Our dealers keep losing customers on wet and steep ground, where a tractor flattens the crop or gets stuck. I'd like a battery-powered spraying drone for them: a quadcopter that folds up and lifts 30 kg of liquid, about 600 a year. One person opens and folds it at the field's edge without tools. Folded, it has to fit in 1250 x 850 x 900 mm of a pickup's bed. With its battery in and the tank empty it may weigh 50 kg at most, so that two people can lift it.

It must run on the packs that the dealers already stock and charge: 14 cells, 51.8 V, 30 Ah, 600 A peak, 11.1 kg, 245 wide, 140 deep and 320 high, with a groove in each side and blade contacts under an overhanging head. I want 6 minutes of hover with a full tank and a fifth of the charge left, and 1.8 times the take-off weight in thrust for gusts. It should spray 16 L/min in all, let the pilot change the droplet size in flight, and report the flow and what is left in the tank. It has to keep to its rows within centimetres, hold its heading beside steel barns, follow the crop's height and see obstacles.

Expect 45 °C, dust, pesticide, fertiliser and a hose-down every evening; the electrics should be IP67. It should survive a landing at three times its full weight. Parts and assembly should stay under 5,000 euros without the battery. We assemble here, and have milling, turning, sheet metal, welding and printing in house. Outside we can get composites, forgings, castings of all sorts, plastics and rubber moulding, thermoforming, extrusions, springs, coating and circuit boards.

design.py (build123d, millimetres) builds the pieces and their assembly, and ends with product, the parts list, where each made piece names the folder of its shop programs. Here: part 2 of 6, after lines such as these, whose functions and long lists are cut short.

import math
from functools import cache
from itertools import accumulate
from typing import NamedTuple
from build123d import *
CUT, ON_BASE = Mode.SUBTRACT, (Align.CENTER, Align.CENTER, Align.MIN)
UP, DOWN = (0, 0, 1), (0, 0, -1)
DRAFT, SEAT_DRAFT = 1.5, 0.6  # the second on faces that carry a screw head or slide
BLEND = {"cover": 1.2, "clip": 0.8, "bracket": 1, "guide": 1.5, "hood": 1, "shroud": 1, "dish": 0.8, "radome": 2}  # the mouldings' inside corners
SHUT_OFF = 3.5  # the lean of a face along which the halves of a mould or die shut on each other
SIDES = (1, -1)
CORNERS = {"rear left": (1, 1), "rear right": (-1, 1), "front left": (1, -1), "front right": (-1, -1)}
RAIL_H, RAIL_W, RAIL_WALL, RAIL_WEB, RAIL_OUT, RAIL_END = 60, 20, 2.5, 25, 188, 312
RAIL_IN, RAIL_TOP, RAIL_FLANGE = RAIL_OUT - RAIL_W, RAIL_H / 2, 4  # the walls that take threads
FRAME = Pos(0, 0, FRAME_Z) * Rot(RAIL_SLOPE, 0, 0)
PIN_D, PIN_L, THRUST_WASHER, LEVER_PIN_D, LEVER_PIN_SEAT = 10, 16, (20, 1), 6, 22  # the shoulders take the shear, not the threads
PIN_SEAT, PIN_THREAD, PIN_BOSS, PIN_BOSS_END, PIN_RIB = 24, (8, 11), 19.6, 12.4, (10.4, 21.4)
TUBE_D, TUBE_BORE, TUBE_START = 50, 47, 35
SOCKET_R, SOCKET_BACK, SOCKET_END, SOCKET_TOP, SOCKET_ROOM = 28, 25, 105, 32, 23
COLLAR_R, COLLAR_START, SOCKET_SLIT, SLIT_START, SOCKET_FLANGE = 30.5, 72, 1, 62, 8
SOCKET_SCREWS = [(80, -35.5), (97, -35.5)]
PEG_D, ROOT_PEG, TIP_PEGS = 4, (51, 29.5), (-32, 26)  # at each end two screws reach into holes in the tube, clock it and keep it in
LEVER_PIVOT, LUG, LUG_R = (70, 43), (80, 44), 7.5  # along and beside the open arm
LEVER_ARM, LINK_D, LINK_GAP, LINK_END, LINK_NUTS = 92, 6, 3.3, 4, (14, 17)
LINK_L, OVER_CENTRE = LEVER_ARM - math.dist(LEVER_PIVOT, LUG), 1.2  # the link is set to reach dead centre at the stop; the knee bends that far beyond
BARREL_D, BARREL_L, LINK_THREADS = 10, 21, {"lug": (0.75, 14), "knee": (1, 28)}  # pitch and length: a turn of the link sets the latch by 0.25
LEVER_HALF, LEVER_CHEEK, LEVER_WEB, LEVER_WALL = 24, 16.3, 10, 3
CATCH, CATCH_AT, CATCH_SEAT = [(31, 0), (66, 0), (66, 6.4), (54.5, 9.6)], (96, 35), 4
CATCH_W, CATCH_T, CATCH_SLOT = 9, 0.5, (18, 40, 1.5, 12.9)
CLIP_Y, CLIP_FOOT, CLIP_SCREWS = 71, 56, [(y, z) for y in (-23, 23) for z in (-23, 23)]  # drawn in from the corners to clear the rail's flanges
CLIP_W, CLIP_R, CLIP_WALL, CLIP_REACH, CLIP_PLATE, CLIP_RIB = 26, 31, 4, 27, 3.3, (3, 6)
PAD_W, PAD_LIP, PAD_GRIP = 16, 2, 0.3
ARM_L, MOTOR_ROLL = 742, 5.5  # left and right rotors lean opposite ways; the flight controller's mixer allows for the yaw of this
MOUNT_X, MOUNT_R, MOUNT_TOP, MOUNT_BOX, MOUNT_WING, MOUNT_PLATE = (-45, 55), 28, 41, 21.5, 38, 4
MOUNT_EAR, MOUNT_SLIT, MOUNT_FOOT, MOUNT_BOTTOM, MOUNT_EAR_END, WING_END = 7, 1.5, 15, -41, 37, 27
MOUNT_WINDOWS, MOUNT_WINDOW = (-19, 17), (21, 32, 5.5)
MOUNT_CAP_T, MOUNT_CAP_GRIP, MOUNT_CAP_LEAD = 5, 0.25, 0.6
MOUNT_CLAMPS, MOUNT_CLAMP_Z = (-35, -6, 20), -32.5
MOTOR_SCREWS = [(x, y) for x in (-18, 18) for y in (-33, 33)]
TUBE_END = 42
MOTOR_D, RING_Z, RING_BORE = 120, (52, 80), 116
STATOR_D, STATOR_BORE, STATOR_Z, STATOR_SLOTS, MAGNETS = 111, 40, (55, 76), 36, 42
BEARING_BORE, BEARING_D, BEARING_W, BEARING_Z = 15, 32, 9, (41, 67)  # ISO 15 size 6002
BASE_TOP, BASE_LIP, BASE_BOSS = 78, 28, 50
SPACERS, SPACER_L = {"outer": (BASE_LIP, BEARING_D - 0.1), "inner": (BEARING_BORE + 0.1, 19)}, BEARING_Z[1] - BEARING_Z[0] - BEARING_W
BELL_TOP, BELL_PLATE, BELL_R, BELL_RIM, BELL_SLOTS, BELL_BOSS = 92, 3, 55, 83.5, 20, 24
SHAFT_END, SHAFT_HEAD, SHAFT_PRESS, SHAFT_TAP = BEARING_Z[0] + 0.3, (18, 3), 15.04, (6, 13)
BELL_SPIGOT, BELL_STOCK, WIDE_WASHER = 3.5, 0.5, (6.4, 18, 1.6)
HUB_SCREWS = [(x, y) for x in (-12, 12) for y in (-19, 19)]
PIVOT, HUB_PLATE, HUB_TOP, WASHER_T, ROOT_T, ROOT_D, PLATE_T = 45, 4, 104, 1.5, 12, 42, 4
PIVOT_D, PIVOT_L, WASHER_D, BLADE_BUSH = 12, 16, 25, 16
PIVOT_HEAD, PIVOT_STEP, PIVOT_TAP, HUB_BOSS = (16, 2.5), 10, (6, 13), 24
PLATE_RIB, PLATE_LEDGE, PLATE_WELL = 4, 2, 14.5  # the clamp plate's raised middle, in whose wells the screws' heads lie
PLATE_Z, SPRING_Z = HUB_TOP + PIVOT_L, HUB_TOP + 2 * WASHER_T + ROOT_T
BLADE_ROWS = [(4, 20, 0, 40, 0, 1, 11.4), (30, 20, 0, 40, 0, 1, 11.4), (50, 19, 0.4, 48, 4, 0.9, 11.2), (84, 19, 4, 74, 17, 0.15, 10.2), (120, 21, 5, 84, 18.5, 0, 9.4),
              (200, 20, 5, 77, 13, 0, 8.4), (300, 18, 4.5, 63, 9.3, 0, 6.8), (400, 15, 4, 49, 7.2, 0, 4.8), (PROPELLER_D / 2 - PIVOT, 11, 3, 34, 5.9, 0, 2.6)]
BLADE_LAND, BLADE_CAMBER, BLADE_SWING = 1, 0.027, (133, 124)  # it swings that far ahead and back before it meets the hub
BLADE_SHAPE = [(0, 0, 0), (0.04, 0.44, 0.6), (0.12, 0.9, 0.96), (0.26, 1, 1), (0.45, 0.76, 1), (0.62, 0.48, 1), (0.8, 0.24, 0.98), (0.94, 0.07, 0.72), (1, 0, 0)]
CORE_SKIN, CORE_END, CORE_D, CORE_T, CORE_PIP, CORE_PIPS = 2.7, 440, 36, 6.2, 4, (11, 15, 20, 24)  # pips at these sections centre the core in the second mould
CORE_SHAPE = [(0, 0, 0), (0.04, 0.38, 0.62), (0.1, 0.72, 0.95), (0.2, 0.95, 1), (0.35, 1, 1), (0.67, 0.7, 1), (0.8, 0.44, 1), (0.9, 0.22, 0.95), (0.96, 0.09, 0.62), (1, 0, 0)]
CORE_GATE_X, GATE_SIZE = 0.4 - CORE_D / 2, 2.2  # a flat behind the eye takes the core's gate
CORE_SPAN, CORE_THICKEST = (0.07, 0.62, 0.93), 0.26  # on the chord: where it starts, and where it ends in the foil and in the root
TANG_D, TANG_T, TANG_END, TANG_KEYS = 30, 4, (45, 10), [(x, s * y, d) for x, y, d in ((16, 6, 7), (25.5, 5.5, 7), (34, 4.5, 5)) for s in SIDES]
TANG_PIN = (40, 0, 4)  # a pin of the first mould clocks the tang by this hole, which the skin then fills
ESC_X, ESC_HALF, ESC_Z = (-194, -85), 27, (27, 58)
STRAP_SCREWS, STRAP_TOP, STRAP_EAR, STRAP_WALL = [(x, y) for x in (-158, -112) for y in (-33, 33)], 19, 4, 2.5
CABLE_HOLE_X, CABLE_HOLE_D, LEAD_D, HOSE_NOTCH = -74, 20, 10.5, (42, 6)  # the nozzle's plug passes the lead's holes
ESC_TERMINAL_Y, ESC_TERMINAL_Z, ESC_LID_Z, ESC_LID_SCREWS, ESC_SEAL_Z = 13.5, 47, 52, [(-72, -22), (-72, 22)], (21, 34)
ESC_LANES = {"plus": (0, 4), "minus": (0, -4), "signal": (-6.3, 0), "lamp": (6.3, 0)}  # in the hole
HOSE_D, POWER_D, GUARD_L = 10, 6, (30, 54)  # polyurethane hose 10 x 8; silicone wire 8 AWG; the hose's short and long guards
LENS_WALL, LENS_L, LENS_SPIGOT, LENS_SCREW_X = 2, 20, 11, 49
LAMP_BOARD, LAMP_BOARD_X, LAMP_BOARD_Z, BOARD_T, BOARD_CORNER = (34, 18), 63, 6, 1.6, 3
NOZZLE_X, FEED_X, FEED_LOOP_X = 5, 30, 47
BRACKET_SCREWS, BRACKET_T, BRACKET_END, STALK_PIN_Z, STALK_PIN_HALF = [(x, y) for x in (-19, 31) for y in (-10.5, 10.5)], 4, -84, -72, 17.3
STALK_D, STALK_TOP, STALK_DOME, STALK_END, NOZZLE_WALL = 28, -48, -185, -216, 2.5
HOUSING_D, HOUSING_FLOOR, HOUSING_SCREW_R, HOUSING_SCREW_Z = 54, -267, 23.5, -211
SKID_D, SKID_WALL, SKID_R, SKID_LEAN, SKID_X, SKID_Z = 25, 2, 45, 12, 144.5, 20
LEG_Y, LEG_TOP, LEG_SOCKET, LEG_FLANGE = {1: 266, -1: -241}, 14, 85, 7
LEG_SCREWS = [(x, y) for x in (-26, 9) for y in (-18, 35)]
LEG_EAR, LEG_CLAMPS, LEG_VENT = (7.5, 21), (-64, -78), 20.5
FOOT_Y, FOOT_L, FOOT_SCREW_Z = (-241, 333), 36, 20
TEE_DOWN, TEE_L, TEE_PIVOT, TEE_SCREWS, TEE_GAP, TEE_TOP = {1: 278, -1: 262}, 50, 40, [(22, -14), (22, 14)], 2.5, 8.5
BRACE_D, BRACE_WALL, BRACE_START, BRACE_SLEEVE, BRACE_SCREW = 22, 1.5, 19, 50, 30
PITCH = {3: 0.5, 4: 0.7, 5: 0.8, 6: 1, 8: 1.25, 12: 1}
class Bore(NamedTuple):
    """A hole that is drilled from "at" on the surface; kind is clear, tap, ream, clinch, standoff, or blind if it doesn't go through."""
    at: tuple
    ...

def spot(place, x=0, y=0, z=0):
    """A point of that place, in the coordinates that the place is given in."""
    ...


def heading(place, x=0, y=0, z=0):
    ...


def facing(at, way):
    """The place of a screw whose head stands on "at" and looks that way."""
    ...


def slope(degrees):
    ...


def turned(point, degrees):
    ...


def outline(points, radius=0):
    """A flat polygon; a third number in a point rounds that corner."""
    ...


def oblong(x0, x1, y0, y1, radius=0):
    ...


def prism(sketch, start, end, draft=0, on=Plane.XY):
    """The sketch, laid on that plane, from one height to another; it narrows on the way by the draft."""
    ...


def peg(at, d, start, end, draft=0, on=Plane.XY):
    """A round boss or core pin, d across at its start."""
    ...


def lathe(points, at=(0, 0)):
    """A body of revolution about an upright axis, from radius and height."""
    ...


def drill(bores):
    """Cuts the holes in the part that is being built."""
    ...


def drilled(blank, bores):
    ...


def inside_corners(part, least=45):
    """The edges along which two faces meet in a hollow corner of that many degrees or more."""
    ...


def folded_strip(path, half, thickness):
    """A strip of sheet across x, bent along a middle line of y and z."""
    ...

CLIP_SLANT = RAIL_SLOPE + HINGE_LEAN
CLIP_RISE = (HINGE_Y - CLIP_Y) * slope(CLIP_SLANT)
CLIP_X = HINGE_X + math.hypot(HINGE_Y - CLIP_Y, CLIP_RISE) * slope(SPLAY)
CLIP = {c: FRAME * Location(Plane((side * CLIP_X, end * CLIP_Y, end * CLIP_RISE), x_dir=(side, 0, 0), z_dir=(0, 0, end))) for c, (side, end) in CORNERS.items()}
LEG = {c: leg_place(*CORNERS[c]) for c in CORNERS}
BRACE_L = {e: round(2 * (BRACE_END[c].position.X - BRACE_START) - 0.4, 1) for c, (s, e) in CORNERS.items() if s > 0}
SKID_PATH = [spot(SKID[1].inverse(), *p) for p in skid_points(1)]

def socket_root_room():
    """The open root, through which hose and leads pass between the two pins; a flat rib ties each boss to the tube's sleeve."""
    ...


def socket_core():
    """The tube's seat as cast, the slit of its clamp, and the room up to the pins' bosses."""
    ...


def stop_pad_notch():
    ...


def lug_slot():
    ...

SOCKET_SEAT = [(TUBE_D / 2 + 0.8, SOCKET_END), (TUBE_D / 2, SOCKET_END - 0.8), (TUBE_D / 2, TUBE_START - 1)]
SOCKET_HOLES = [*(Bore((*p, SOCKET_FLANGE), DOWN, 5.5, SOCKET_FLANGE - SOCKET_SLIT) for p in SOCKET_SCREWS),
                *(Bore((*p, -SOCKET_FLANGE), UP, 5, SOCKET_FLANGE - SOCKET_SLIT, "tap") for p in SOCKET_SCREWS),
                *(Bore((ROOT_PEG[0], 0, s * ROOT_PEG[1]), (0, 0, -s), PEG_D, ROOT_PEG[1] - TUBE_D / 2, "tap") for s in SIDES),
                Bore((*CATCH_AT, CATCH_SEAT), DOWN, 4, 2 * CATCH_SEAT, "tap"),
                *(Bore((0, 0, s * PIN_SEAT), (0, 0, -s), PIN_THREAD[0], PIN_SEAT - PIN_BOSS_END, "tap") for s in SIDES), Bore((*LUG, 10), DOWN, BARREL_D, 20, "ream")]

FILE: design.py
@cache
def socket_casting():
    """One piece: the cheeks of the fold pin, a closed sleeve round the tube, and a collar with the clamp and the latch's lug."""
    r, back, (x, y) = SOCKET_R, SOCKET_BACK, LUG
    root = outline([(-back, -back, back - 0.5), (2, -back), (30, -r), (41, -r, 4), (41, r, 4), (14, r), (2, back), (-back, back, back - 0.5)])
    lug = outline([(x - 13, 20), (x + 11, 20), (x + LUG_R, y + LUG_R, LUG_R - 0.5), (x - LUG_R, y + LUG_R, LUG_R - 0.5)])
    (x0, clamp), (x1, _) = SOCKET_SCREWS
    ear = outline([(x0 - 7, -20), (x1 + 7, -20), (x1 + 7, clamp - 5.5, 5), (x0 - 7, clamp - 5.5, 5)])
    pockets = [oblong(u, u + 11, v, v + 11, 1.5) for u in (13, 26.5) for v in (-22.5, 11.5)] + [oblong(-9, 10, v, v + 9.5, 3) for v in (-20, 10.5)]
    over_rib = [oblong(u, v, -9, 9, 1.5) for u, v in ((10.2, 24), (26.5, 37.5))]
    with BuildPart() as half:
        for radius, start in ((r + 0.5, 38), (COLLAR_R, COLLAR_START)):
            add(peg((0, 0), 2 * radius, start - 1, SOCKET_END + 1, on=Plane.YZ) & prism(oblong(start, SOCKET_END, -40, 40), 0, 40, SEAT_DRAFT))
        add([prism(root, 0, SOCKET_TOP, DRAFT), prism(lug, 0, 10, DRAFT), prism(ear, 0, SOCKET_FLANGE, DRAFT)])
        add(prism(oblong(x, CATCH_AT[0] + 6, 20, CATCH_AT[1] + 3.3, 2), 0, CATCH_SEAT, DRAFT))
        add(peg((ROOT_PEG[0], 0), 12, 20, ROOT_PEG[1], 3))
        add([prism(oblong(38, COLLAR_START + 2, v - 1.3, v + 1.3), 20, 28, 3) for v in (-11, 11)])
        add(prism(oblong(x - 26, x - 10, 20, r + 5, 2), 0, 10, DRAFT))
        add([prism(oblong(u, u + 5, r + 0.8, r + 3.2, 0.6), 10, 6, 3) for u in (x - 24, x - 17.5)], mode=CUT)
        add([prism(oblong(u, u + 6.5, COLLAR_R + 0.3, COLLAR_R + 5.3, 1), 10, 2, 3) for u in (x - 8.5, x + 0.5)], mode=CUT)
        add(stop_pad_notch(), mode=CUT)
        add([prism(p, SOCKET_TOP, SOCKET_TOP - 3, 3) for p in pockets], mode=CUT)
        add([prism(p, SOCKET_TOP, SOCKET_TOP - 5, 3) for p in over_rib], mode=CUT)
        add([peg((0, 0), PIN_D - 0.8, SOCKET_TOP, PIN_SEAT + 0.5, DRAFT), peg((0, 0), 6.2, PIN_SEAT + 1, PIN_BOSS_END - 1, DRAFT)], mode=CUT)
    with BuildPart() as socket:
        add([half.part, half.part.mirror(Plane.XY)])
        add([socket_root_room(), socket_core(), lug_slot()], mode=CUT)
    return socket.part


def make_arm_socket():
    with BuildPart() as socket:
        add(socket_casting())
        add(Rot(0, 90, 0) * lathe([(0, SOCKET_END), *SOCKET_SEAT, (0, SOCKET_SEAT[-1][1])]), mode=CUT)
        add([peg((0, 0), PIN_D, s * SOCKET_TOP, s * PIN_SEAT) for s in SIDES], mode=CUT)
        drill(SOCKET_HOLES)
    return socket.part


LEVER_HOLES = [*(Bore((0, 0, s * LEVER_HALF), (0, 0, -s), LEVER_PIN_D, LEVER_HALF - LEVER_PIN_SEAT, "blind") for s in SIDES),
               *(Bore((0, 0, s * LEVER_PIN_SEAT), (0, 0, -s), 5, LEVER_PIN_SEAT - LEVER_CHEEK, "tap") for s in SIDES), Bore((LEVER_ARM, 0, 11), DOWN, BARREL_D, 22, "ream")]
LEVER_TAIL = [(102, LEVER_WEB - 2), (110, LEVER_WEB - 2), (118, 17), (150, 17), (150, 22), (115.5, 22), (107.5, 13), (102, 13)]


def lever_channel():
    """Open toward the arm, so that the link and the socket's lug fold into it."""
    half = [(-14, LEVER_CHEEK), (9, LEVER_CHEEK), (12, 21), (22, 21), (60, 8), (LEVER_ARM - 10, 8), (LEVER_ARM - 8, LINK_GAP), (LEVER_ARM + 8, LINK_GAP), (LEVER_ARM + 10, 8), (114, 8)]
    return prism(outline([*half, *((x, -z) for x, z in reversed(half))]), 10, -LEVER_WEB, SEAT_DRAFT, Plane.XZ)


LEVER_WINDOWS = [(68, 80, -4, 4, 1.5), (*CATCH_SLOT, 1)]  # through the web, drafted toward the outside
# The die shuts across the channel's open end, so that end leans.
LEVER_SIDE = [(-9.4, -8.5, 7), (100, -8.5, 4), (108, 9), (108, 14), (22.5 * slope(SHUT_OFF) - 9.4, 14, 5)]


@cache
def lever_casting():
    half = [(-10, LEVER_HALF), (23, LEVER_HALF), (61, 11), (109, 11)]
    with BuildPart() as lever:
        add(prism(outline([*half, *((x, -z) for x, z in reversed(half))]), 9, -LEVER_WEB - LEVER_WALL, SEAT_DRAFT, Plane.XZ))
        add(prism(outline(LEVER_SIDE), -30, 30), mode=Mode.INTERSECT)
        add(lever_channel(), mode=CUT)
        add(prism(outline(LEVER_TAIL), -11, 11) & prism(oblong(90, 160, -10, 10), -7, -23, SEAT_DRAFT, Plane.XZ))
        add(prism(oblong(124, 145, -5.5, 5.5, 2), -23, -16, DRAFT, Plane.XZ), mode=CUT)
        add([prism(oblong(*window), 1 - LEVER_WEB, -LEVER_WEB - LEVER_WALL - 1, -2, Plane.XZ) for window in LEVER_WINDOWS], mode=CUT)
    return lever.part


def make_latch_lever():
    return drilled(lever_casting(), LEVER_HOLES)


def catch_path():
    """A barb: its back slides through the lever's slot, and its square end springs up behind the web. A thumb presses it down to free the lever."""
    return [(y, CATCH_SEAT + CATCH_T / 2 + rise) for y, rise in CATCH]


CATCH_HOLES = [Bore((0, CATCH_AT[1], CATCH_SEAT + CATCH_T), DOWN, 4.2, CATCH_T)]


def make_lever_catch():
    return drilled(folded_strip(catch_path(), CATCH_W / 2, CATCH_T), CATCH_HOLES)


def make_latch_link():
    """A rod with a fine thread in the lug's barrel and a coarse one in the knee's; two jammed nuts turn it."""
    with BuildPart() as link:
        with BuildSketch(Plane.YZ.offset(-LINK_END)):
            Circle(LINK_D / 2)
        extrude(amount=LINK_L + 2 * LINK_END)
    return link.part


BARREL_PROFILE = [(BARREL_D / 2 - 0.8, BARREL_L / 2), (BARREL_D / 2 - 0.03, BARREL_L / 2 - 0.8), (BARREL_D / 2 - 0.03, -BARREL_L / 2)]


def barrel_holes(end):
    """A set screw down the knee's barrel locks the link."""
    across = Bore((-BARREL_D / 2, 0, 0), (1, 0, 0), LINK_D, BARREL_D, "tap", pitch=LINK_THREADS[end][0])
    return [across, Bore((0, 0, BARREL_L / 2), DOWN, 4, BARREL_L / 2 - 1, "tap")][:1 + (end == "knee")]


def make_barrel(end):
    return drilled(lathe([(0, BARREL_L / 2), *BARREL_PROFILE, (0, -BARREL_L / 2)]), barrel_holes(end))


CLIP_BACK = RAIL_OUT - CLIP_X
CLIP_SEAT = Pos(CLIP_BACK, 0, -CLIP_RISE)


def clip_mouth():
    return outline([(-CLIP_R, -CLIP_R, CLIP_R - 0.1), (40, -CLIP_R), (40, CLIP_R), (-CLIP_R, CLIP_R, CLIP_R - 0.1)])


def make_arm_clip():
    """y runs along the rail."""
    r, foot = CLIP_R + CLIP_WALL, -CLIP_RISE
    side = outline([(CLIP_BACK + 2, foot - 16), (-34, foot + 4, 30), (-14, -r - 6, 20), (2, -r), (CLIP_REACH, -r, 1.5),
                    (CLIP_REACH, r, 1.5), (-r, r, r - 1), (-r - 2, -22, 30), (CLIP_BACK + 2, foot + 20)])
    with BuildSketch() as pockets:
        offset(side, -2, mode=Mode.ADD)
        add([oblong(-6, 40, -100, 40), oblong(-70, 40, -3, 40), oblong(-70, CLIP_BACK + 3.6, -100, 0)], mode=CUT)
        Circle(r - 1.4, mode=CUT)
        with Locations((-30, -46)):
            Rectangle(80, 2.4, rotation=-30, mode=CUT)
    corner = BLEND["clip"] + 0.25
    with BuildPart() as cores:
        add([prism(Face(pocket.outer_wire().offset_2d(-corner).offset_2d(corner)), CLIP_W / 2, 1.5, 1, Plane.XZ) for pocket in pockets.faces()])
        fillet(cores.edges().group_by(Axis.Y)[-1], BLEND["clip"])
    with BuildPart() as plate:
        add(CLIP_SEAT * Rot(0, 90, 0) * prism(oblong(1 - RAIL_TOP, RAIL_TOP - 1, -CLIP_FOOT / 2, CLIP_FOOT / 2, 4), 0, CLIP_PLATE))
        ridge = CLIP_BACK + CLIP_PLATE
        add(prism(outline([(CLIP_BACK, -50), (ridge - 50 * slope(SEAT_DRAFT), -50), (ridge, 0), (ridge - 50 * slope(SEAT_DRAFT), 50), (CLIP_BACK, 50)]), -120, 0), mode=Mode.INTERSECT)
    thick, high = CLIP_RIB
    rib = outline([(2.5, 0), (2.5, r + 2), (-14, r + high, 15), (-r - high, r + high - 8, 24), (-r - high, -8, 20), (1.5 - r, -30), (0, -30)])  # stiffens the free jaw
    spine = outline([(CLIP_BACK + 2, foot - 19.5), (-32, foot + 2, 30), (-12, -r - 8, 20), (0, -r - 1), (-6, -r + 1), (CLIP_BACK + 2, foot - 10)])
    with BuildPart() as clip:
        for s in SIDES:
            add([prism(side, 0, s * CLIP_W / 2, SEAT_DRAFT, Plane.XZ), *(prism(p, 0, s * thick / 2, DRAFT, Plane.XZ) for p in (rib, spine))])
            add([prism(Pos(*p) * Rot(0, 0, 45) * oblong(-1.2, 1.2, -2, 1.5), 0, s * (CLIP_W / 2 - 1), SEAT_DRAFT, Plane.XZ) for p in ((-41.5, foot - 3.5), (-24, foot + 13))])
        for s in SIDES:
            add(prism(clip_mouth(), s * CLIP_W / 2, 0, SEAT_DRAFT, Plane.XZ), mode=CUT)
        add([cores.part, cores.part.mirror(Plane.XZ)], mode=CUT)
        fillet(inside_corners(clip.part).sort_by(SortBy.LENGTH)[-2:], BLEND["clip"])  # the roots of the jaw's rib
        for s in SIDES:
            add(prism(oblong(3, CLIP_REACH - 1, -12, 12, 1), s * (r - 1), s * (r + 2.5)))
            add([prism(oblong(x, x + 8.5, y, y + 9, 1), s * (r + 2.5), s * r) for x in (5, 15.5) for y in (-10, 1)], mode=CUT)
        add(plate.part)
        fillet([e for e in inside_corners(clip.part) if e.center().X < ridge + 0.2 and e.center().Z > foot - 16], BLEND["clip"])
        add([CLIP_SEAT * peg(p, 4.5, -1, CLIP_PLATE + 1, on=Plane.YZ) for p in CLIP_SCREWS], mode=CUT)
    return clip.part


def clip_screws(corner):
    """Their heads stand on the plate's drafted face."""
    points = [spot(CLIP_SEAT, 0, y, z) for y, z in CLIP_SCREWS]
    return [CLIP[corner] * facing((p.X + CLIP_PLATE - (abs(p.Y) - 2) * slope(SEAT_DRAFT), p.Y, p.Z), (1, 0, 0)) for p in points]


def make_clip_pad():
    """A rubber liner that squeezes the tube and closes its lips behind it; it opens to both sides by the tube's slant."""
    r = TUBE_D / 2 / math.cos(math.radians(CLIP_SLANT)) - PAD_GRIP
    lip = r - PAD_LIP
    with BuildSketch() as section:
        add(clip_mouth())
        add(oblong(-40, CLIP_REACH - 2, -40, 40), mode=Mode.INTERSECT)
    with BuildSketch() as seat:
        with Locations((r + PAD_GRIP - TUBE_D / 2, 0)):
            Circle(r)
        add(outline([(0, -lip), (14.5, -lip), (32, -lip - 6), (32, lip + 6), (14.5, lip), (0, lip)]))
    with BuildPart() as pad:
        for s in SIDES:
            add(prism(section.sketch, 0, s * PAD_W / 2, SEAT_DRAFT, Plane.XZ))
        for s in SIDES:
            add(prism(seat.sketch, 0, s * PAD_W / 2, -CLIP_SLANT, Plane.XZ), mode=CUT)
    return pad.part


# Landing gear

def leg_flange_plane(corner):
    """The tray's underside, as the leg socket sees it."""
    side, end = CORNERS[corner]
    return LEG[corner].inverse() * FRAME * Pos(side * SKID_X, LEG_Y[end], -RAIL_TOP)

def leg_vent():
    """Its core pin shuts on the blade that forms the slit."""
    return peg((0, 0), LEG_VENT, -LEG_TOP, 30, -SHUT_OFF)


@cache
def leg_socket_casting(corner):
    (side, end), top = CORNERS[corner], leg_flange_plane(corner)
    plan = [tuple(spot(top, side * x, end * y))[:2] for x, y in ((-35, -28), (28, -28), (28, 42), (-35, 42))]
    (ear, reach), under = LEG_EAR, Plane(top).offset(-LEG_FLANGE)
    with BuildPart() as flange:
        add(prism(outline(plan, 6), 40, -45, 1))
        split(bisect_by=under, keep=Keep.TOP)
    with BuildPart() as socket:
        add(peg((0, 0), 35, 30, -LEG_SOCKET, 1))
        add(prism(oblong(-ear - 1, ear + 1, 0, reach + 7, 2), 30, -LEG_SOCKET, SEAT_DRAFT))
        gusset = prism(oblong(-2.5, 2.5, -40, 0), 30, -LEG_SOCKET, SEAT_DRAFT) & prism(outline([(0, 30), (-23, 30), (-23, -30), (-14, -80), (0, -80)]), -5, 5, on=Plane.YZ)
        add(gusset)
        add(flange.part)
        split(bisect_by=Plane(top), keep=Keep.BOTTOM)
        add(peg((0, 0), SKID_D - 0.6, -LEG_SOCKET, -LEG_TOP, SEAT_DRAFT), mode=CUT)
        add(leg_vent(), mode=CUT)
        add(prism(oblong(-2.5, 2.5, 0, 40), -LEG_SOCKET, 20, SEAT_DRAFT).split(under, Keep.BOTTOM), mode=CUT)
    return socket.part


def leg_socket_holes(corner):
    (side, end), top = CORNERS[corner], leg_flange_plane(corner)
    holes = [Bore(tuple(spot(top, side * x, end * y)), tuple(heading(top, z=-1)), 5, LEG_FLANGE, "tap") for x, y in LEG_SCREWS]
    for z in LEG_CLAMPS:
        way, (ear, reach) = side * end, LEG_EAR
        holes += [Bore((way * ear, reach, z), (-way, 0, 0), 4.5, 5.5), Bore((-way * ear, reach, z), (way, 0, 0), 4, 5.5, "tap")]
    return holes


def make_leg_socket(corner):
    with BuildPart() as socket:
        add(leg_socket_casting(corner))
        add(lathe([(0, -LEG_SOCKET), (SKID_D / 2, -LEG_SOCKET), (SKID_D / 2, -LEG_TOP), (0, 0.3 * SKID_D - LEG_TOP)]), mode=CUT)
        drill(leg_socket_holes(corner))
    return socket.part


def make_skid():
    with BuildPart() as skid:
        with BuildLine() as path:
            FilletPolyline(*[(0, p.Y, p.Z) for p in SKID_PATH], radius=SKID_R)
        with BuildSketch(Plane(SKID_PATH[0], z_dir=SKID_PATH[1] - SKID_PATH[0])):
            Circle(SKID_D / 2)
            Circle(SKID_D / 2 - SKID_WALL, mode=CUT)
        sweep(path=path.line)
    return skid.part


def foot_moulding():
    """A rubber collar with a sole, drawn shut by a screw above the tube, which runs along x."""
    with BuildSketch() as section:
        Circle(SKID_D / 2 + 3.5)
        add(outline([(-13, -SKID_Z, 2), (13, -SKID_Z, 2), (14.5, -5), (-14.5, -5)]))
        add(oblong(-5, 5, 0, FOOT_SCREW_Z + 7))
    with BuildPart() as foot:
        for s in SIDES:
            add(prism(section.sketch, 0, s * FOOT_L / 2, SEAT_DRAFT, Plane.YZ))
        add(prism(outline([(-20, -22), (20, -22), (17, 10), (7, FOOT_SCREW_Z + 6.5, 6), (-7, FOOT_SCREW_Z + 6.5, 6), (-17, 10)]), -20, 20, on=Plane.XZ), mode=Mode.INTERSECT)
        for s in SIDES:
            add(peg((0, 0), SKID_D + 0.2, s * 20, 0, SEAT_DRAFT, Plane.YZ), mode=CUT)
            add(prism(oblong(-1.2, 1.2, 0, 40), s * 20, 0, SEAT_DRAFT, Plane.YZ), mode=CUT)
    return foot.part


FOOT_HOLES = [Bore((0, -5, FOOT_SCREW_Z), (0, 1, 0), 4.5, 10)]


def make_foot():
    return drilled(foot_moulding(), FOOT_HOLES)


TEE_HOLES = [*TEE_SCREWS, (TEE_PIVOT, 0)]


def tee_slot():
    rise = 50 * slope(SEAT_DRAFT)
    return prism(outline([(0, -TEE_GAP + rise / 2), (75, -TEE_GAP - rise), (75, TEE_GAP + rise), (0, TEE_GAP - rise / 2)]), -45, 45, on=Plane.XZ)


def tee_core():
    return peg((0, 0), SKID_D - 0.2, TEE_L / 2, -TEE_L / 2, SEAT_DRAFT, Plane.XZ)


@cache
def tee_moulding():
    lug = outline([(8, -TEE_L / 2 + 1), (26, -21, 6), (TEE_PIVOT + 12, -9, 8), (TEE_PIVOT + 12, 9, 8), (26, 21, 6), (8, TEE_L / 2 - 1)])
    with BuildSketch() as pockets:
        offset(lug, -2, mode=Mode.ADD)
        add(oblong(0, 17, -30, 30), mode=CUT)
        with Locations(*TEE_HOLES):
            Circle(5, mode=CUT)
        with Locations((TEE_PIVOT, 0)):
            for angle in (0, 45, 90, 135):
                Rectangle(60, 1.6, rotation=angle, mode=CUT)
    with BuildPart() as tee:
        add(peg((0, 0), SKID_D + 6, -TEE_L / 2, TEE_L / 2, on=Plane.XZ))
        for s in SIDES:
            add(prism(lug, 0, s * TEE_TOP, 1))
        for s in SIDES:
            add([Solid.extrude(Pos(0, 0, s * TEE_TOP) * f, (0, 0, -s * 2.8)) for f in pockets.faces() if f.area > 8], mode=CUT)
        add([tee_core(), tee_slot()], mode=CUT)
        add([peg(p, 4.3, -10, 10) for p in TEE_HOLES], mode=CUT)
    return tee.part


def make_tee_clamp():
    with BuildPart() as tee:
        add(tee_moulding())
        add(peg((0, 0), SKID_D, -TEE_L, TEE_L, on=Plane.XZ), mode=CUT)
    return tee.part


BRACE_END_HOLES = [Bore((0, 0, 2.4), DOWN, 4.3, 4.8), Bore((BRACE_SCREW, 0, 13.5), DOWN, 4.3, 27)]


def brace_end_room():
    return peg((0, 0), BRACE_D + 0.65, BRACE_SLEEVE, BRACE_START, 0.55, Plane.YZ)


@cache
def brace_end_moulding():
    with BuildPart() as end:
        add(peg((0, 0), BRACE_D + 5.4, BRACE_SLEEVE, BRACE_START - 3, SEAT_DRAFT, Plane.YZ))
        add(prism(oblong(-9, 9, -2.55, 2.55, 1), BRACE_START - 3, -7, SEAT_DRAFT, Plane.YZ))
        add(brace_end_room(), mode=CUT)
    return end.part


def make_brace_end():
    return drilled(brace_end_moulding(), BRACE_END_HOLES)


def brace_holes(end):
    return [Bore((s * (BRACE_L[end] / 2 + 0.2 + BRACE_START - BRACE_SCREW), 0, BRACE_D / 2), DOWN, 4.3, BRACE_D) for s in SIDES]


def make_brace(end):
    with BuildPart() as brace:
        with BuildSketch(Plane.YZ):
            Circle(BRACE_D / 2)
            Circle(BRACE_D / 2 - BRACE_WALL, mode=CUT)
        extrude(amount=BRACE_L[end] / 2, both=True)
        drill(brace_holes(end))
    return brace.part


# Propulsion

def make_arm_tube(side):
    """Roll-wrapped carbon tube, bought cut and drilled. The peg holes at its root are turned by the rotor's roll."""
    root, r = Rot(-side * MOTOR_ROLL, 0, 0), TUBE_D / 2
    with BuildPart() as tube:
        with BuildSketch(Plane.YZ.offset(TUBE_START - ARM_L)):
            Circle(TUBE_D / 2)
            Circle(TUBE_BORE / 2, mode=CUT)
        extrude(amount=ARM_L + TUBE_END - TUBE_START)
        drill([Bore((CABLE_HOLE_X, 0, TUBE_D / 2), DOWN, CABLE_HOLE_D, 6), Bore((NOZZLE_X, 0, -TUBE_D / 2), UP, LEAD_D, 3)])
        drill([*(through(root, ROOT_PEG[0] - ARM_L, 0, s * r, (0, 0, -s), PEG_D + 0.1, 2) for s in SIDES), *(Bore((x, 0, r), DOWN, PEG_D + 0.1, 2) for x in TIP_PEGS)])
    return tube.part


def mount_cell():
    with BuildSketch() as cell:
        add(oblong(3 - MOUNT_BOX, MOUNT_BOX - 3, 15, MOUNT_TOP - MOUNT_PLATE, 1.5))
        Circle(MOUNT_R, mode=CUT)
    return cell.sketch


def make_mount_cap():
    """A soft plug that closes the mount's cell over the lamp. It is larger than the cell all round, and a chamfer leads it in."""
    with BuildSketch() as face:
        add(mount_cell())
        fillet(face.vertices().group_by(Axis.Y)[0], 0.6)
        offset(amount=MOUNT_CAP_GRIP)
    with BuildPart() as cap:
        add(prism(face.sketch, MOUNT_X[1], MOUNT_X[1] - MOUNT_CAP_T, SEAT_DRAFT, Plane.YZ))
        chamfer(cap.edges().group_by(Axis.X)[0], MOUNT_CAP_LEAD)
    return cap.part


def mount_section():
    under = MOUNT_TOP - MOUNT_PLATE
    with BuildSketch() as section:
        Circle(MOUNT_R)
        add(oblong(-MOUNT_BOX, MOUNT_BOX, 0, MOUNT_TOP))
        add(oblong(-MOUNT_WING, MOUNT_WING, under, MOUNT_TOP, 1))
        add(oblong(-MOUNT_EAR, MOUNT_EAR, MOUNT_BOTTOM, 0))
        add(oblong(-MOUNT_FOOT, MOUNT_FOOT, MOUNT_BOTTOM, MOUNT_BOTTOM + MOUNT_PLATE, 1))
        add(mount_cell(), mode=CUT)
        Circle(TUBE_D / 2, mode=CUT)
    return section.sketch


MOUNT_HOLES = [*(Bore((x, y, MOUNT_TOP), DOWN, 4.5, MOUNT_PLATE) for x, y in MOTOR_SCREWS), Bore((0, 0, MOUNT_TOP), DOWN, 25, MOUNT_PLATE),
               *(Bore((x, -MOUNT_EAR, MOUNT_CLAMP_Z), (0, 1, 0), 4.5, MOUNT_EAR - MOUNT_SLIT) for x in MOUNT_CLAMPS),
               *(Bore((x, MOUNT_EAR, MOUNT_CLAMP_Z), (0, -1, 0), 4, MOUNT_EAR - MOUNT_SLIT, "tap") for x in MOUNT_CLAMPS),
               *(Bore((x, y, MOUNT_BOTTOM), UP, 4, MOUNT_PLATE, "tap") for x, y in BRACKET_SCREWS),
               Bore((NOZZLE_X, 0, MOUNT_BOTTOM), UP, LEAD_D, -MOUNT_BOTTOM - TUBE_D / 2),
               *(Bore((x, 0, MOUNT_TOP), DOWN, 8.5, MOUNT_PLATE) for x in TIP_PEGS), *(Bore((x, 0, MOUNT_R), DOWN, PEG_D, MOUNT_R - TUBE_D / 2, "tap") for x in TIP_PEGS),
               *(Bore((LENS_SCREW_X, s * MOUNT_R, 0), (0, -s, 0), 3.4, 3, sink=6.72) for s in SIDES)]


def make_motor_mount():
    width, height, corner = MOUNT_WINDOW
    with BuildPart() as mount:
        add(prism(mount_section(), *MOUNT_X, on=Plane.YZ))
        with BuildSketch(Plane.XZ):
            with Locations(*[(x, 0) for x in MOUNT_WINDOWS]):
                RectangleRounded(width, height, corner)
        extrude(amount=MOUNT_R + 1, both=True, mode=CUT)
        for s in SIDES:  # the wings stay only under the motor
            add([prism(oblong(*span, 30, 45), s * MOUNT_BOX, s * 40, on=Plane.XZ) for span in ((-50, -WING_END), (WING_END, 60))], mode=CUT)
        add(prism(oblong(-MOUNT_SLIT, MOUNT_SLIT, MOUNT_BOTTOM - 1, 0), *MOUNT_X, on=Plane.YZ), mode=CUT)
        add(prism(oblong(MOUNT_EAR_END, 60, -45, -MOUNT_R), -20, 20, on=Plane.XZ), mode=CUT)
        add(prism(oblong(HOSE_NOTCH[0], 70, -HOSE_NOTCH[1], HOSE_NOTCH[1], 5.5), -45, -15), mode=CUT)
        drill(MOUNT_HOLES)
    return mount.part


BASE_HOLES = [Bore((x, y, MOUNT_TOP), UP, 4, BASE_BOSS - MOUNT_TOP, "tap") for x, y in MOTOR_SCREWS]
STATOR_SEAT = [(STATOR_BORE / 2 - 0.52, BASE_TOP), (STATOR_BORE / 2 - 0.02, BASE_TOP - 0.5), (STATOR_BORE / 2 - 0.02, STATOR_Z[0])]
# The outer rings are 0.016 tight, and are fitted with retaining compound, which holds them when the base is hot.
BEARING_SEAT = [(BEARING_D / 2 + 0.5, MOUNT_TOP), (BEARING_D / 2 - 0.008, MOUNT_TOP + 0.5), (BEARING_D / 2 - 0.008, BEARING_Z[1] + BEARING_W)]
BASE_DISH = [(42, MOUNT_TOP), (59.5, MOUNT_TOP + 6)]


@cache
def base_casting():
    """A spoked foot, open to the cooling air, round the tube that carries stator and bearings."""
    z, top = MOUNT_TOP, MOUNT_TOP + 3
    with BuildPart() as base:
        add(lathe([(15, z), *BASE_DISH, (59.5, z + 9), (56, z + 9), (41, top), (20.8, top), (20.3, BASE_TOP), (BASE_LIP / 2, BASE_TOP)]))
        add([prism(Rot(0, 0, 20 * k) * oblong(44.5, 55, -6, 6, 2), z + 10, z - 1, DRAFT) for k in range(18)], mode=CUT)
        add([peg(p, 10, z, BASE_BOSS, 2) for p in MOTOR_SCREWS])
    return base.part


def make_motor_base():
    with BuildPart() as base:
        add(base_casting())
        add(lathe([*BEARING_SEAT, (0, BEARING_SEAT[-1][1]), (0, MOUNT_TOP)]), mode=CUT)
        add(lathe([*STATOR_SEAT, (23, STATOR_Z[0]), (23, BASE_TOP)]), mode=CUT)
        drill(BASE_HOLES)
    return base.part


def make_spacer(name):
    """Between the bearings, one for the outer rings and one for the inner."""
    with BuildPart() as spacer:
        with BuildSketch():
            Circle(SPACERS[name][1] / 2)
            Circle(SPACERS[name][0] / 2, mode=CUT)
        extrude(amount=SPACER_L)
    return spacer.part


def make_stator():
    low, high = STATOR_Z
    with BuildPart() as stator:
        with BuildSketch(Plane.XY.offset(low)):
            Circle(STATOR_D / 2)
            Circle(STATOR_BORE / 2, mode=CUT)
            with PolarLocations(STATOR_D / 2 - 7, STATOR_SLOTS):
                Rectangle(16, 1.6, mode=CUT)
            with PolarLocations(30, 6):
                RectangleRounded(12, 22, 4, mode=CUT)
        extrude(amount=high - low)
        add([lathe([(42, z), (53, z), (52, z + s * 3), (43, z + s * 3)]) for z, s in ((low, -1), (high, 1))])  # the end turns
    return stator.part


def make_magnet_ring():
    with BuildPart() as ring:
        with BuildSketch(Plane.XY.offset(RING_Z[0])):
            Circle(MOTOR_D / 2)
            Circle(RING_BORE / 2, mode=CUT)
        extrude(amount=RING_Z[1] - RING_Z[0])
        with BuildSketch(Plane.XY.offset(STATOR_Z[0])):
            with PolarLocations(RING_BORE / 2 - 0.6, MAGNETS):
                Rectangle(2.2, 7)
        extrude(amount=STATOR_Z[1] - STATOR_Z[0])
    return ring.part


BELL_HOLES = [Bore((0, 0, BELL_TOP), DOWN, BEARING_BORE, 16, "ream"), *(Bore((x, y, BELL_TOP), DOWN, 4, 10, "tap") for x, y in HUB_SCREWS)]
BELL_FACE = BEARING_Z[1] + BEARING_W
BELL_SEAT = [(RING_BORE / 2 - 1.03, BELL_FACE), (RING_BORE / 2 - 0.03, BELL_FACE + 1), (RING_BORE / 2 - 0.03, RING_Z[1])]  # centres the magnet ring


def bell_room():
    """Within the rim and under the plate."""
    ring, under = RING_Z[1], BELL_TOP - BELL_PLATE
    return lathe([(0, ring - 4), (BELL_R + 1, ring - 4), (BELL_R + 0.7, BELL_RIM), (BELL_R, under), (0, under)])


@cache
def bell_casting():
    """The vanes between its plate and its rim pump air through the winding."""
    under, r, spigot, ring = BELL_TOP - BELL_PLATE, MOTOR_D / 2, RING_BORE / 2 + BELL_STOCK, RING_Z[1]
    foot, shoulder, face = ring - BELL_SPIGOT, ring - BELL_STOCK, BELL_FACE - BELL_STOCK
    side = prism(outline([(46, under + 1), (50, BELL_RIM - 1), (r - 1, BELL_RIM - 1), (r - 0.3, BELL_RIM), (r - 0.6, under), (BELL_R + 1.5, BELL_TOP), (46, BELL_TOP)]), -3, 3, on=Plane.XZ)
    with BuildPart() as inner:
        add(prism(oblong(40, 62, -2, 2), under, ring, 2))
        add(bell_room(), mode=Mode.INTERSECT)
    with BuildPart() as vane:
        add(prism(oblong(40, 62, -2, 2), BELL_RIM - 1, BELL_TOP, 2))
        add(bell_room(), mode=CUT)
        add(inner.part)
        add(side, mode=Mode.INTERSECT)
    with BuildPart() as bell:
        add(lathe([(0, foot), (spigot - 0.1, foot), (spigot, shoulder), (r, shoulder), (r - 0.1, BELL_RIM), (0, BELL_RIM)]))
        add(bell_room(), mode=CUT)
        add(lathe([(7, BELL_TOP), (BELL_R - 0.2, BELL_TOP), (BELL_R, under), (BELL_BOSS / 2, under), (BELL_BOSS / 2 - 0.4, BASE_TOP + 1), (10, BASE_TOP + 1), (9.9, face), (6.6, face)]))
        with PolarLocations(0, BELL_SLOTS):
            add(vane.part)
        add([peg(p, 9.5, under, BELL_TOP - 10, 3) for p in HUB_SCREWS])
    return bell.part


def make_motor_bell():
    """Spigot, shoulder, boss and bore are turned in one chucking; the rotor is balanced with putty once its ring is bonded."""
    with BuildPart() as bell:
        add(bell_casting())
        add(lathe([(0, BELL_FACE), *BELL_SEAT, (MOTOR_D, RING_Z[1]), (MOTOR_D, RING_Z[0]), (0, RING_Z[0])]), mode=CUT)
        drill(BELL_HOLES)
    return bell.part


def shaft_profile():
    """Radius and height from the foot of the shaft up; it slips through the bearings and is tight in the bell."""
    run, tight, head, top = BEARING_BORE / 2 - 0.005, SHAFT_PRESS / 2, SHAFT_HEAD[0] / 2 - 0.02, BELL_TOP + SHAFT_HEAD[1]
    return [(run - 0.8, SHAFT_END), (run, SHAFT_END + 0.8), (run, BASE_TOP - 2), (tight, BASE_TOP - 1.7), (tight, BELL_TOP), (head, BELL_TOP), (head, top)]


def make_rotor_shaft():
    """A screw in its foot clamps the inner rings and their spacer against the bell."""
    d, depth = SHAFT_TAP
    with BuildPart() as shaft:
        add(lathe([(0, SHAFT_END), *shaft_profile(), (0, BELL_TOP + SHAFT_HEAD[1])]))
        add(peg((0, 0), d, SHAFT_END, SHAFT_END + depth), mode=CUT)
        drill([Bore((0, 0, SHAFT_END), UP, d - PITCH[d], depth + 2, "blind")])
    return shaft.part


PIVOT_SEAT = BELL_TOP + PIVOT_HEAD[1] + 0.2
HUB_HOLES = [Bore((0, s * PIVOT, HUB_TOP), DOWN, PIVOT_D, HUB_TOP - PIVOT_SEAT, "ream") for s in SIDES]


def hub_recesses():
    """Underneath, for the heads of the rotor's shaft and of the blades' pins."""
    return [peg((0, 0), SHAFT_HEAD[0] + 0.3, BELL_TOP, BELL_TOP + SHAFT_HEAD[1], 2), *(peg((0, s * PIVOT), PIVOT_HEAD[0] + 0.8, BELL_TOP, PIVOT_SEAT, 2) for s in SIDES)]


@cache
def hub_casting():
    top = BELL_TOP + HUB_PLATE
    r = HUB_BOSS / 2 + 1
    half = [(r, -PIVOT - r, 11), (19, -22, 8), (19, 22, 8), (r, PIVOT + r, 11)]
    with BuildPart() as hub:
        add(prism(outline([*half, *((-x, -y, corner) for x, y, corner in half)]), BELL_TOP, top, DRAFT))
        for s in SIDES:
            add(peg((0, s * PIVOT), HUB_BOSS, top, HUB_TOP, 2))
            add(prism(oblong(-1.8, 1.8, s * 10, s * (PIVOT - 6)), top, HUB_TOP - 1, 2))
            add(peg((0, s * PIVOT), PIVOT_D - 1, HUB_TOP, BELL_TOP, 2), mode=CUT)
        add(peg((0, 0), 26, top, PLATE_Z - 1, DRAFT))
        add(peg((0, 0), SHAFT_HEAD[0] + 1.4, PLATE_Z, BELL_TOP + 3, 2), mode=CUT)
        add(hub_recesses(), mode=CUT)
        add([peg(p, 4.8, top, BELL_TOP, 2) for p in HUB_SCREWS], mode=CUT)
    return hub.part


def make_propeller_hub():
    return drilled(hub_casting(), HUB_HOLES)


PIVOT_TOP = PLATE_Z + PLATE_T - 0.3


def pivot_profile():
    """Radius and height from the top down: the step in the clamp plate, the blade's journal, the seat that is tight in the hub, and the head."""
    step, run, tight, head = PIVOT_STEP / 2 - 0.015, PIVOT_D / 2 - 0.015, PIVOT_D / 2 + 0.02, PIVOT_HEAD[0] / 2
    return [(step - 0.4, PIVOT_TOP), (step, PIVOT_TOP - 0.4), (step, PLATE_Z), (run, PLATE_Z), (run, HUB_TOP), (tight, HUB_TOP - 0.5), (tight, PIVOT_SEAT),
            (head, PIVOT_SEAT), (head, PIVOT_SEAT - PIVOT_HEAD[1])]


def make_blade_pin():
    """Its head lies between hub and bell, so it can't come out; the screw in its top only holds the clamp plate on its step."""
    d, depth = PIVOT_TAP
    with BuildPart() as pin:
        add(lathe([(0, PIVOT_TOP), *pivot_profile(), (0, PIVOT_SEAT - PIVOT_HEAD[1])]))
        add(peg((0, 0), d, PIVOT_TOP, PIVOT_TOP - depth), mode=CUT)
        drill([Bore((0, 0, PIVOT_TOP), DOWN, d - PITCH[d], depth + 2, "blind")])
    return pin.part


PLATE_HOLES = [Bore((0, s * PIVOT, PLATE_T), DOWN, PIVOT_STEP, PLATE_T, "ream") for s in SIDES]


def clamp_plate_outline(inset=0):
    with BuildSketch() as flat:
        SlotCenterToCenter(2 * PIVOT, 23 - 2 * inset, rotation=90)
        Circle(15 - inset)
        fillet(flat.vertices().filter_by(lambda v: abs(v.Y) < 15 and abs(v.Y) > 1), 6 + inset)
        with Locations((0, -22), (0, 22)):
            SlotOverall(26, 9, rotation=90, mode=CUT)
    return flat.sketch


def make_clamp_plate():
    with BuildPart() as plate:
        extrude(clamp_plate_outline(), PLATE_T)
        extrude(clamp_plate_outline(PLATE_LEDGE), PLATE_T + PLATE_RIB)
        add([peg((0, s * PIVOT), PLATE_WELL, PLATE_T, PLATE_T + PLATE_RIB) for s in SIDES], mode=CUT)
        drill(PLATE_HOLES)
    return plate.part


def on_camber(row, t, lift=0):
    """The point that lies so far over the camber line, at that share of the chord."""
    x, lead, rise, chord, pitch, *_ = row
    camber = BLADE_CAMBER * chord * min(pitch / 5, 1)
    across, down = turned((t * chord, 0), pitch)
    return Vector(x, lead - across, rise - down + 4 * camber * t * (1 - t) + lift)


def blade_section(row, shape=BLADE_SHAPE, skin=0, span=(0, 1, 1)):
    """A cambered section with a narrow land at each edge; toward the root it becomes blunt."""
    *_, blunt, thick = row
    swell, width = max(thick - 2 * skin - BLADE_LAND, 0.6), span[2] - (span[2] - span[1]) * (1 - blunt) ** 3 - span[0]
    upper, lower = ([on_camber(row, span[0] + t * width, side * (BLADE_LAND + swell * (foil + (root - foil) * blunt)) / 2) for t, foil, root in shape] for side in SIDES)
    curve = lambda points: Edge.make_spline(points, parameters=[t for t, *_ in shape])
    return Wire([curve(upper), Edge.make_line(upper[-1], lower[-1]), curve(lower), Edge.make_line(lower[0], upper[0])])


def under_camber(row, reach):
    """All that lies under a section's camber line, for the moulds."""
    x, middle = row[0], [on_camber(row, 1.2 * t - 0.1) for t, *_ in BLADE_SHAPE]
    a, b = middle[0], middle[-1]
    corners = [b, Vector(x, -reach, b.Z), Vector(x, -reach, -reach), Vector(x, reach, -reach), Vector(x, reach, a.Z), a]
    return Wire([Edge.make_spline(middle, parameters=[t for t, *_ in BLADE_SHAPE]), *(Edge.make_line(p, q) for p, q in zip(corners, corners[1:]))])


def blade_rows():
    """The rows at steps that widen toward the tip, on curves that never overshoot them."""
    steps = [b[0] - a[0] for a, b in zip(BLADE_ROWS, BLADE_ROWS[1:])]
    rates = [[(v - u) / h for u, v in zip(a, b)] for a, b, h in zip(BLADE_ROWS, BLADE_ROWS[1:], steps)]
    slopes = [rates[0], *([2 * p * q / (p + q) if p * q > 0 else 0 for p, q in zip(a, b)] for a, b in zip(rates, rates[1:])), rates[-1]]
    rows, count = [], 28
    for i in range(count + 1):
        x = BLADE_ROWS[0][0] + sum(steps) * (i / count) ** 1.4
        k = max(j for j in range(len(steps)) if BLADE_ROWS[j][0] <= x + 1e-6)
        t, h = (x - BLADE_ROWS[k][0]) / steps[k], steps[k]
        rows.append([(1 + 2 * t) * (1 - t) ** 2 * a + t * (1 - t) ** 2 * h * p + t * t * (3 - 2 * t) * b + t * t * (t - 1) * h * q
                     for a, b, p, q in zip(BLADE_ROWS[k], BLADE_ROWS[k + 1], slopes[k], slopes[k + 1])])
    return rows


@cache
def blade_foil():
    return Solid.make_loft([blade_section(row) for row in blade_rows()])


def make_blade_bush():
    """Moulded into the root, where it turns on the pin."""
    return lathe([(r, z * ROOT_T / 2) for r, z in ((PIVOT_D / 2 + 0.05, -1), (BLADE_BUSH / 2, -1), (BLADE_BUSH / 2, 1), (PIVOT_D / 2 + 0.05, 1))])


TANG_HOLES = [Bore((0, 0, TANG_T / 2), DOWN, BLADE_BUSH - 0.03, TANG_T, "ream"), *(Bore((x, y, TANG_T / 2), DOWN, d, TANG_T) for x, y, d in [*TANG_KEYS, TANG_PIN])]


def tang_outline():
    r, (end, half) = TANG_D / 2, TANG_END
    with BuildSketch() as flat:
        Circle(r)
        add(outline([(0, -r), (8, -r, 30), (end, -half, 5), (end, half, 5), (8, r, 30), (0, r)]))
    return flat.sketch


def make_blade_tang():
    with BuildPart() as tang:
        extrude(tang_outline(), TANG_T / 2, both=True)
        drill(TANG_HOLES)
    return tang.part


def with_root(foil, d, thick):
    half, r = thick / 2, d / 2
    with BuildPart() as blade:
        add(foil)
        add(peg((0, 0), d - 8, -ROOT_T, ROOT_T), mode=CUT)
        root = [(BLADE_BUSH / 2, half), (r - 0.2, half)]
        add(lathe([*root, (r, 0), *((x, -z) for x, z in reversed(root))]))
    return blade.part


@cache
def whole_blade():
    return with_root(blade_foil(), ROOT_D, ROOT_T)


@cache
def core_body():
    rows = [row for row in blade_rows() if row[0] < CORE_END]
    lean = ROOT_T * slope(DRAFT)
    with BuildPart() as core:
        add(with_root(Solid.make_loft([blade_section(row, CORE_SHAPE, CORE_SKIN, CORE_SPAN) for row in rows]), CORE_D, CORE_T))
        add(peg(TANG_PIN[:2], TANG_PIN[2], -ROOT_T, ROOT_T), mode=CUT)
        add(prism(outline([(-CORE_D, -ROOT_T), (CORE_GATE_X + lean, -ROOT_T), (CORE_GATE_X, 0), (CORE_GATE_X + lean, ROOT_T), (-CORE_D, ROOT_T)]), -10, 10, on=Plane.XZ), mode=CUT)
    return core.part


def core_gate_mark():
    """What is left of the core's gate; the skin closes over it."""
    half = GATE_SIZE / 2 + 0.1
    return prism(oblong(-half, half, -half, half), CORE_GATE_X - 0.12, CORE_GATE_X + 1, on=Plane.YZ)


def core_pips():
    points = [on_camber(blade_rows()[n], CORE_THICKEST) for n in CORE_PIPS]
    r, tip = CORE_PIP / 2, CORE_PIP / 2 - ROOT_T * slope(3)
    pip = lathe([(0, -ROOT_T), (tip, -ROOT_T), (r, 0), (tip, ROOT_T), (0, ROOT_T)])
    return [Pos(p) * pip for p in points]


@cache
def make_left_hand_core():
    with BuildPart() as core:
        add(core_body())
        add([pip & whole_blade() for pip in core_pips()])
        add(make_blade_tang(), mode=CUT)
    return core.part


def make_right_hand_core():
    return make_left_hand_core().mirror(Plane.XZ)


@cache
def make_left_hand_blade():
    """Turns anticlockwise, seen from above."""
    with BuildPart() as blade:
        add(whole_blade())
        add(core_body(), mode=CUT)
        add([*core_pips(), core_gate_mark()], mode=CUT)
    return blade.part


def make_right_hand_blade():
    return make_left_hand_blade().mirror(Plane.XZ)


ESC_HOLES = [*(Bore((CABLE_HOLE_X, s * ESC_TERMINAL_Y, ESC_TERMINAL_Z), DOWN, 4, 9, "tap") for s in SIDES), *(Bore((*p, ESC_LID_Z), DOWN, 3, 8, "tap") for p in ESC_LID_SCREWS),
             *(Bore((x, y, STRAP_TOP + 1), UP, 4, 9, "tap") for x, y in STRAP_SCREWS)]
ESC_LUGS = [Pos(CABLE_HOLE_X, s * ESC_TERMINAL_Y, ESC_TERMINAL_Z) * Rot(0, 0, 90 - 90 * s) for s in SIDES]


def terminal_box():
    return oblong(ESC_X[1] - 2, -62, -22, 22, 3)


def make_speed_controller():
    (x0, x1), (z0, z1) = ESC_X, ESC_Z
    with BuildPart() as case:
        add(prism(oblong(x0, x1, -ESC_HALF, ESC_HALF, 5), z0, z1))
        chamfer(case.edges().group_by(Axis.Z)[-1], 3)
        with Locations((x0 + 50, 0, z1 + 3.5)):
            with GridLocations(7, 1, 13, 1):
                Box(2.2, 2 * ESC_HALF - 8, 7)
        add(prism(terminal_box(), z0, ESC_LID_Z))
        add(prism(oblong(-64, MOUNT_X[0] - 1, -MOUNT_BOX, MOUNT_BOX), z0, MOUNT_TOP))
        add([peg(p, 9, z0 + 14, ESC_LID_Z) for p in ESC_LID_SCREWS])
        add(prism(oblong(x0 - 1, x1 + 1, -ESC_HALF - 1, ESC_HALF + 1, 6), z0 + 9, z0 + 11))  # the lid's flange
        for x in {x for x, _ in STRAP_SCREWS}:
            add(prism(oblong(x - 6, x + 6, -38, 38, 5), STRAP_TOP + 1, z0 + 2))
        add(peg((0, 0), TUBE_D, x0, x1, on=Plane.YZ), mode=CUT)
        add(prism(oblong(x1, -63.5, -18.5, 18.5, 2), ESC_TERMINAL_Z, z1 + 10), mode=CUT)  # the terminals' well
        add(peg((CABLE_HOLE_X, 0), CABLE_HOLE_D, z0 - 1, ESC_LID_Z), mode=CUT)
        drill(ESC_HOLES)
    return case.part


def make_controller_lid():
    with BuildPart() as lid:
        add(prism(terminal_box() & oblong(ESC_X[1] + 0.1, 0, -40, 40), ESC_LID_Z, ESC_LID_Z + 3))
        add([peg(p, 9, ESC_LID_Z, ESC_LID_Z + 3) for p in ESC_LID_SCREWS])
        add([peg(p, 3.4, ESC_LID_Z, ESC_LID_Z + 3) for p in ESC_LID_SCREWS], mode=CUT)
    return lid.part

def make_controller_seal():
    """A split rubber plug, laid round the leads: it seals the terminals' well, and keeps the leads off the tube's carbon edge."""
    with BuildPart() as seal:
        add(peg((0, 0), CABLE_HOLE_D + 1, *ESC_SEAL_Z))
        add([peg(ESC_LANES[lane], d, *ESC_SEAL_Z) for lane, d in (("plus", POWER_D), ("minus", POWER_D), ("signal", 4), ("lamp", 2))], mode=CUT)
    return seal.part


def make_controller_lug():
    """Its barrel hangs down from the palm, toward -y."""
    reach = ESC_LANES["plus"][1] - ESC_TERMINAL_Y
    with BuildPart() as lug:
        add([prism(oblong(-4.5, 4.5, reach, 4.5, 4), 0, 1), peg((0, reach), 7, 1, -11)])
        add(peg((0, 0), 4.3, 0, 1), mode=CUT)
    return lug.part


def strap_section(r, top):
    """A U whose sides leave the round at a tangent; the mould shuts on them beyond the strap's ends and in its arches."""
    y, z = turned((r, 0), -SHUT_OFF)
    flare = (top - z) * slope(SHUT_OFF)
    with BuildSketch() as section:
        with BuildLine():
            ThreePointArc((-y, z), (0, -r), (y, z))
            Polyline((y, z), (y + flare, top), (-y - flare, top), (-y, z))
        make_face()
    return section.sketch


def strap_room():
    return prism(strap_section(TUBE_D / 2, STRAP_TOP + 10), -190, -80, on=Plane.YZ)


def make_controller_strap():
    x0, x1, r = STRAP_SCREWS[0][0], STRAP_SCREWS[-1][0], TUBE_D / 2 + STRAP_WALL
    with BuildPart() as strap:
        add(prism(strap_section(r, STRAP_TOP), x0 - 12, x1 + 12, on=Plane.YZ))
        add(prism(oblong(x0 - 9, x1 + 9, -40, 40), STRAP_TOP, -40, 1), mode=Mode.INTERSECT)
        add([prism(oblong(x - 6, x + 6, -38, 38, 5), STRAP_TOP, STRAP_TOP - STRAP_EAR, DRAFT) for x in (x0, x1)])
        add(strap_room(), mode=CUT)
        add(prism(outline([(x0 + 6, -40), (x1 - 6, -40), (x1 - 7, 2, 13), (x0 + 7, 2, 13)]), -40, 40, on=Plane.XZ), mode=CUT)
        add([peg(p, 4.5, STRAP_TOP - STRAP_EAR, STRAP_TOP) for p in STRAP_SCREWS], mode=CUT)
    return strap.part


LENS_HOLES = [Bore((LENS_SCREW_X, s * (TUBE_D / 2 - 0.3), 0), (0, -s, 0), 4, 4.8) for s in SIDES]  # for heat-set inserts
LENS_SLOT, LENS_CHIN = 8.3, -38  # the mould shuts on the slot's sides, under the chin


def lens_room():
    """Hollow toward the tube, with a chin through which the hose leaves."""
    x, r = MOUNT_X[1], TUBE_D / 2 - 3
    with BuildPart() as room:
        add(Rot(0, 90, 0) * lathe([(0, x - LENS_SPIGOT - 1), (r, x - LENS_SPIGOT - 1), (r - 0.3, x), (r - 0.6, x + 15, 5), (8, x + LENS_L - LENS_WALL), (0, x + LENS_L - LENS_WALL)]))
        add(prism(oblong(-LENS_SLOT, LENS_SLOT, -45, -10), x - LENS_SPIGOT - 1, x + 12, SHUT_OFF, Plane.YZ))
        add([prism(oblong(s * (r - 2.2), s * 30, -4, 4, 1), x + LENS_L, x - LENS_SPIGOT - 1, SEAT_DRAFT, Plane.YZ) for s in SIDES], mode=CUT)  # pads for the screws
        add([peg((y, LAMP_BOARD_Z), 4, x + LENS_L, LAMP_BOARD_X + BOARD_T, DRAFT, Plane.YZ) for y in (-14, 14)], mode=CUT)
    return room.part


@cache
def lens_moulding():
    x, r = MOUNT_X[1], TUBE_D / 2
    with BuildPart() as lens:
        add(Rot(0, 90, 0) * lathe([(0, x - LENS_SPIGOT), (r - 0.4, x - LENS_SPIGOT), (r - 0.2, x), (r + 0.5, x), (r - 0.2, x + 17, 7), (9, x + LENS_L), (0, x + LENS_L)]))
        add(prism(oblong(-11, 11, LENS_CHIN, -10, 1), x, x + 14.5, DRAFT, Plane.YZ))
        flute = prism(outline([(r - 1, -2.6), (r + 1.3, 0), (r - 1, 2.6)]), x, x + 11, DRAFT, Plane.YZ)
        add([Rot(24 * k - 30, 0, 0) * flute for k in range(11)])
        add(lens_room(), mode=CUT)
        with Locations(Plane.YZ.offset(x + LENS_L - 1.2)):
            with GridLocations(4.6, 4.6, 3, 3):
                Sphere(2.2, arc_size1=0, align=ON_BASE)
        with Locations(Plane.YZ.offset(x + LENS_L - 1.9)):
            with PolarLocations(11.5, 14):
                Sphere(2.2, arc_size1=0, align=ON_BASE)
    return lens.part


def make_lamp_lens():
    return drilled(lens_moulding(), LENS_HOLES)


def make_lamp_board():
    with BuildPart() as board:
        with BuildSketch():
            RectangleRounded(*LAMP_BOARD, BOARD_CORNER)
        extrude(amount=BOARD_T)
    return board.part


# Nozzle

NOZZLE_AXIS = (NOZZLE_X, 0)
BRACKET_HOLES = [Bore((NOZZLE_X, -STALK_PIN_HALF, STALK_PIN_Z), (0, 1, 0), 4.3, 2 * STALK_PIN_HALF)]


@cache
def bracket_moulding():
    top, under = MOUNT_BOTTOM, MOUNT_BOTTOM - BRACKET_T
    with BuildPart() as bracket:
        add(prism(oblong(-26, FEED_LOOP_X, -17.9, 17.9, 3), top, under, DRAFT))
        add(prism(oblong(FEED_LOOP_X - 11, FEED_LOOP_X + 13, -13, 13, 8), top, top - 16, 4))
        add(peg(NOZZLE_AXIS, 35, top, BRACKET_END, 1))
        with BuildPart():  # two flat cheeks
            add([prism(oblong(-30, 45, s * 14.7, s * 17.6), top, BRACKET_END, SEAT_DRAFT) for s in SIDES])
            add(prism(outline([(-23, top), (37, top), (35, -58), (NOZZLE_X + 19, -66), (NOZZLE_X + 15, -82, 4), (NOZZLE_X - 17, -82, 4), (-20, -62)]), -20, 20, on=Plane.XZ), mode=Mode.INTERSECT)
        add(peg(NOZZLE_AXIS, STALK_D + 0.9, BRACKET_END, under, SEAT_DRAFT), mode=CUT)
        fillet(inside_corners(bracket.part, 120), BLEND["bracket"])  # the wedges between socket and cheeks
        roots = [e for e in inside_corners(bracket.part) if abs(e.center().Z - under) < 0.01]
        fillet([e for e in roots if abs(e.center().Y) < 15 and e.center().X < FEED_LOOP_X - 11], BLEND["bracket"] - 0.3)  # as far as the screws' heads allow
        add(prism(oblong(FEED_LOOP_X - 7.5, FEED_LOOP_X + 9, -9, 9, 6), top - 17, top, 1), mode=CUT)
        add([peg(NOZZLE_AXIS, LEAD_D, under - 1, top), *(peg(p, 4.5, under - 1, top) for p in BRACKET_SCREWS)], mode=CUT)
    return bracket.part


def make_nozzle_bracket():
    return drilled(bracket_moulding(), BRACKET_HOLES)


STALK_HOLES = [Bore((NOZZLE_X, -14.3, STALK_PIN_Z), (0, 1, 0), 4.3, 28.6)]
HOUSING_SCREWS = [(NOZZLE_X + x, y) for x, y in (turned((HOUSING_SCREW_R, 0), 45 + 90 * k) for k in range(4))]
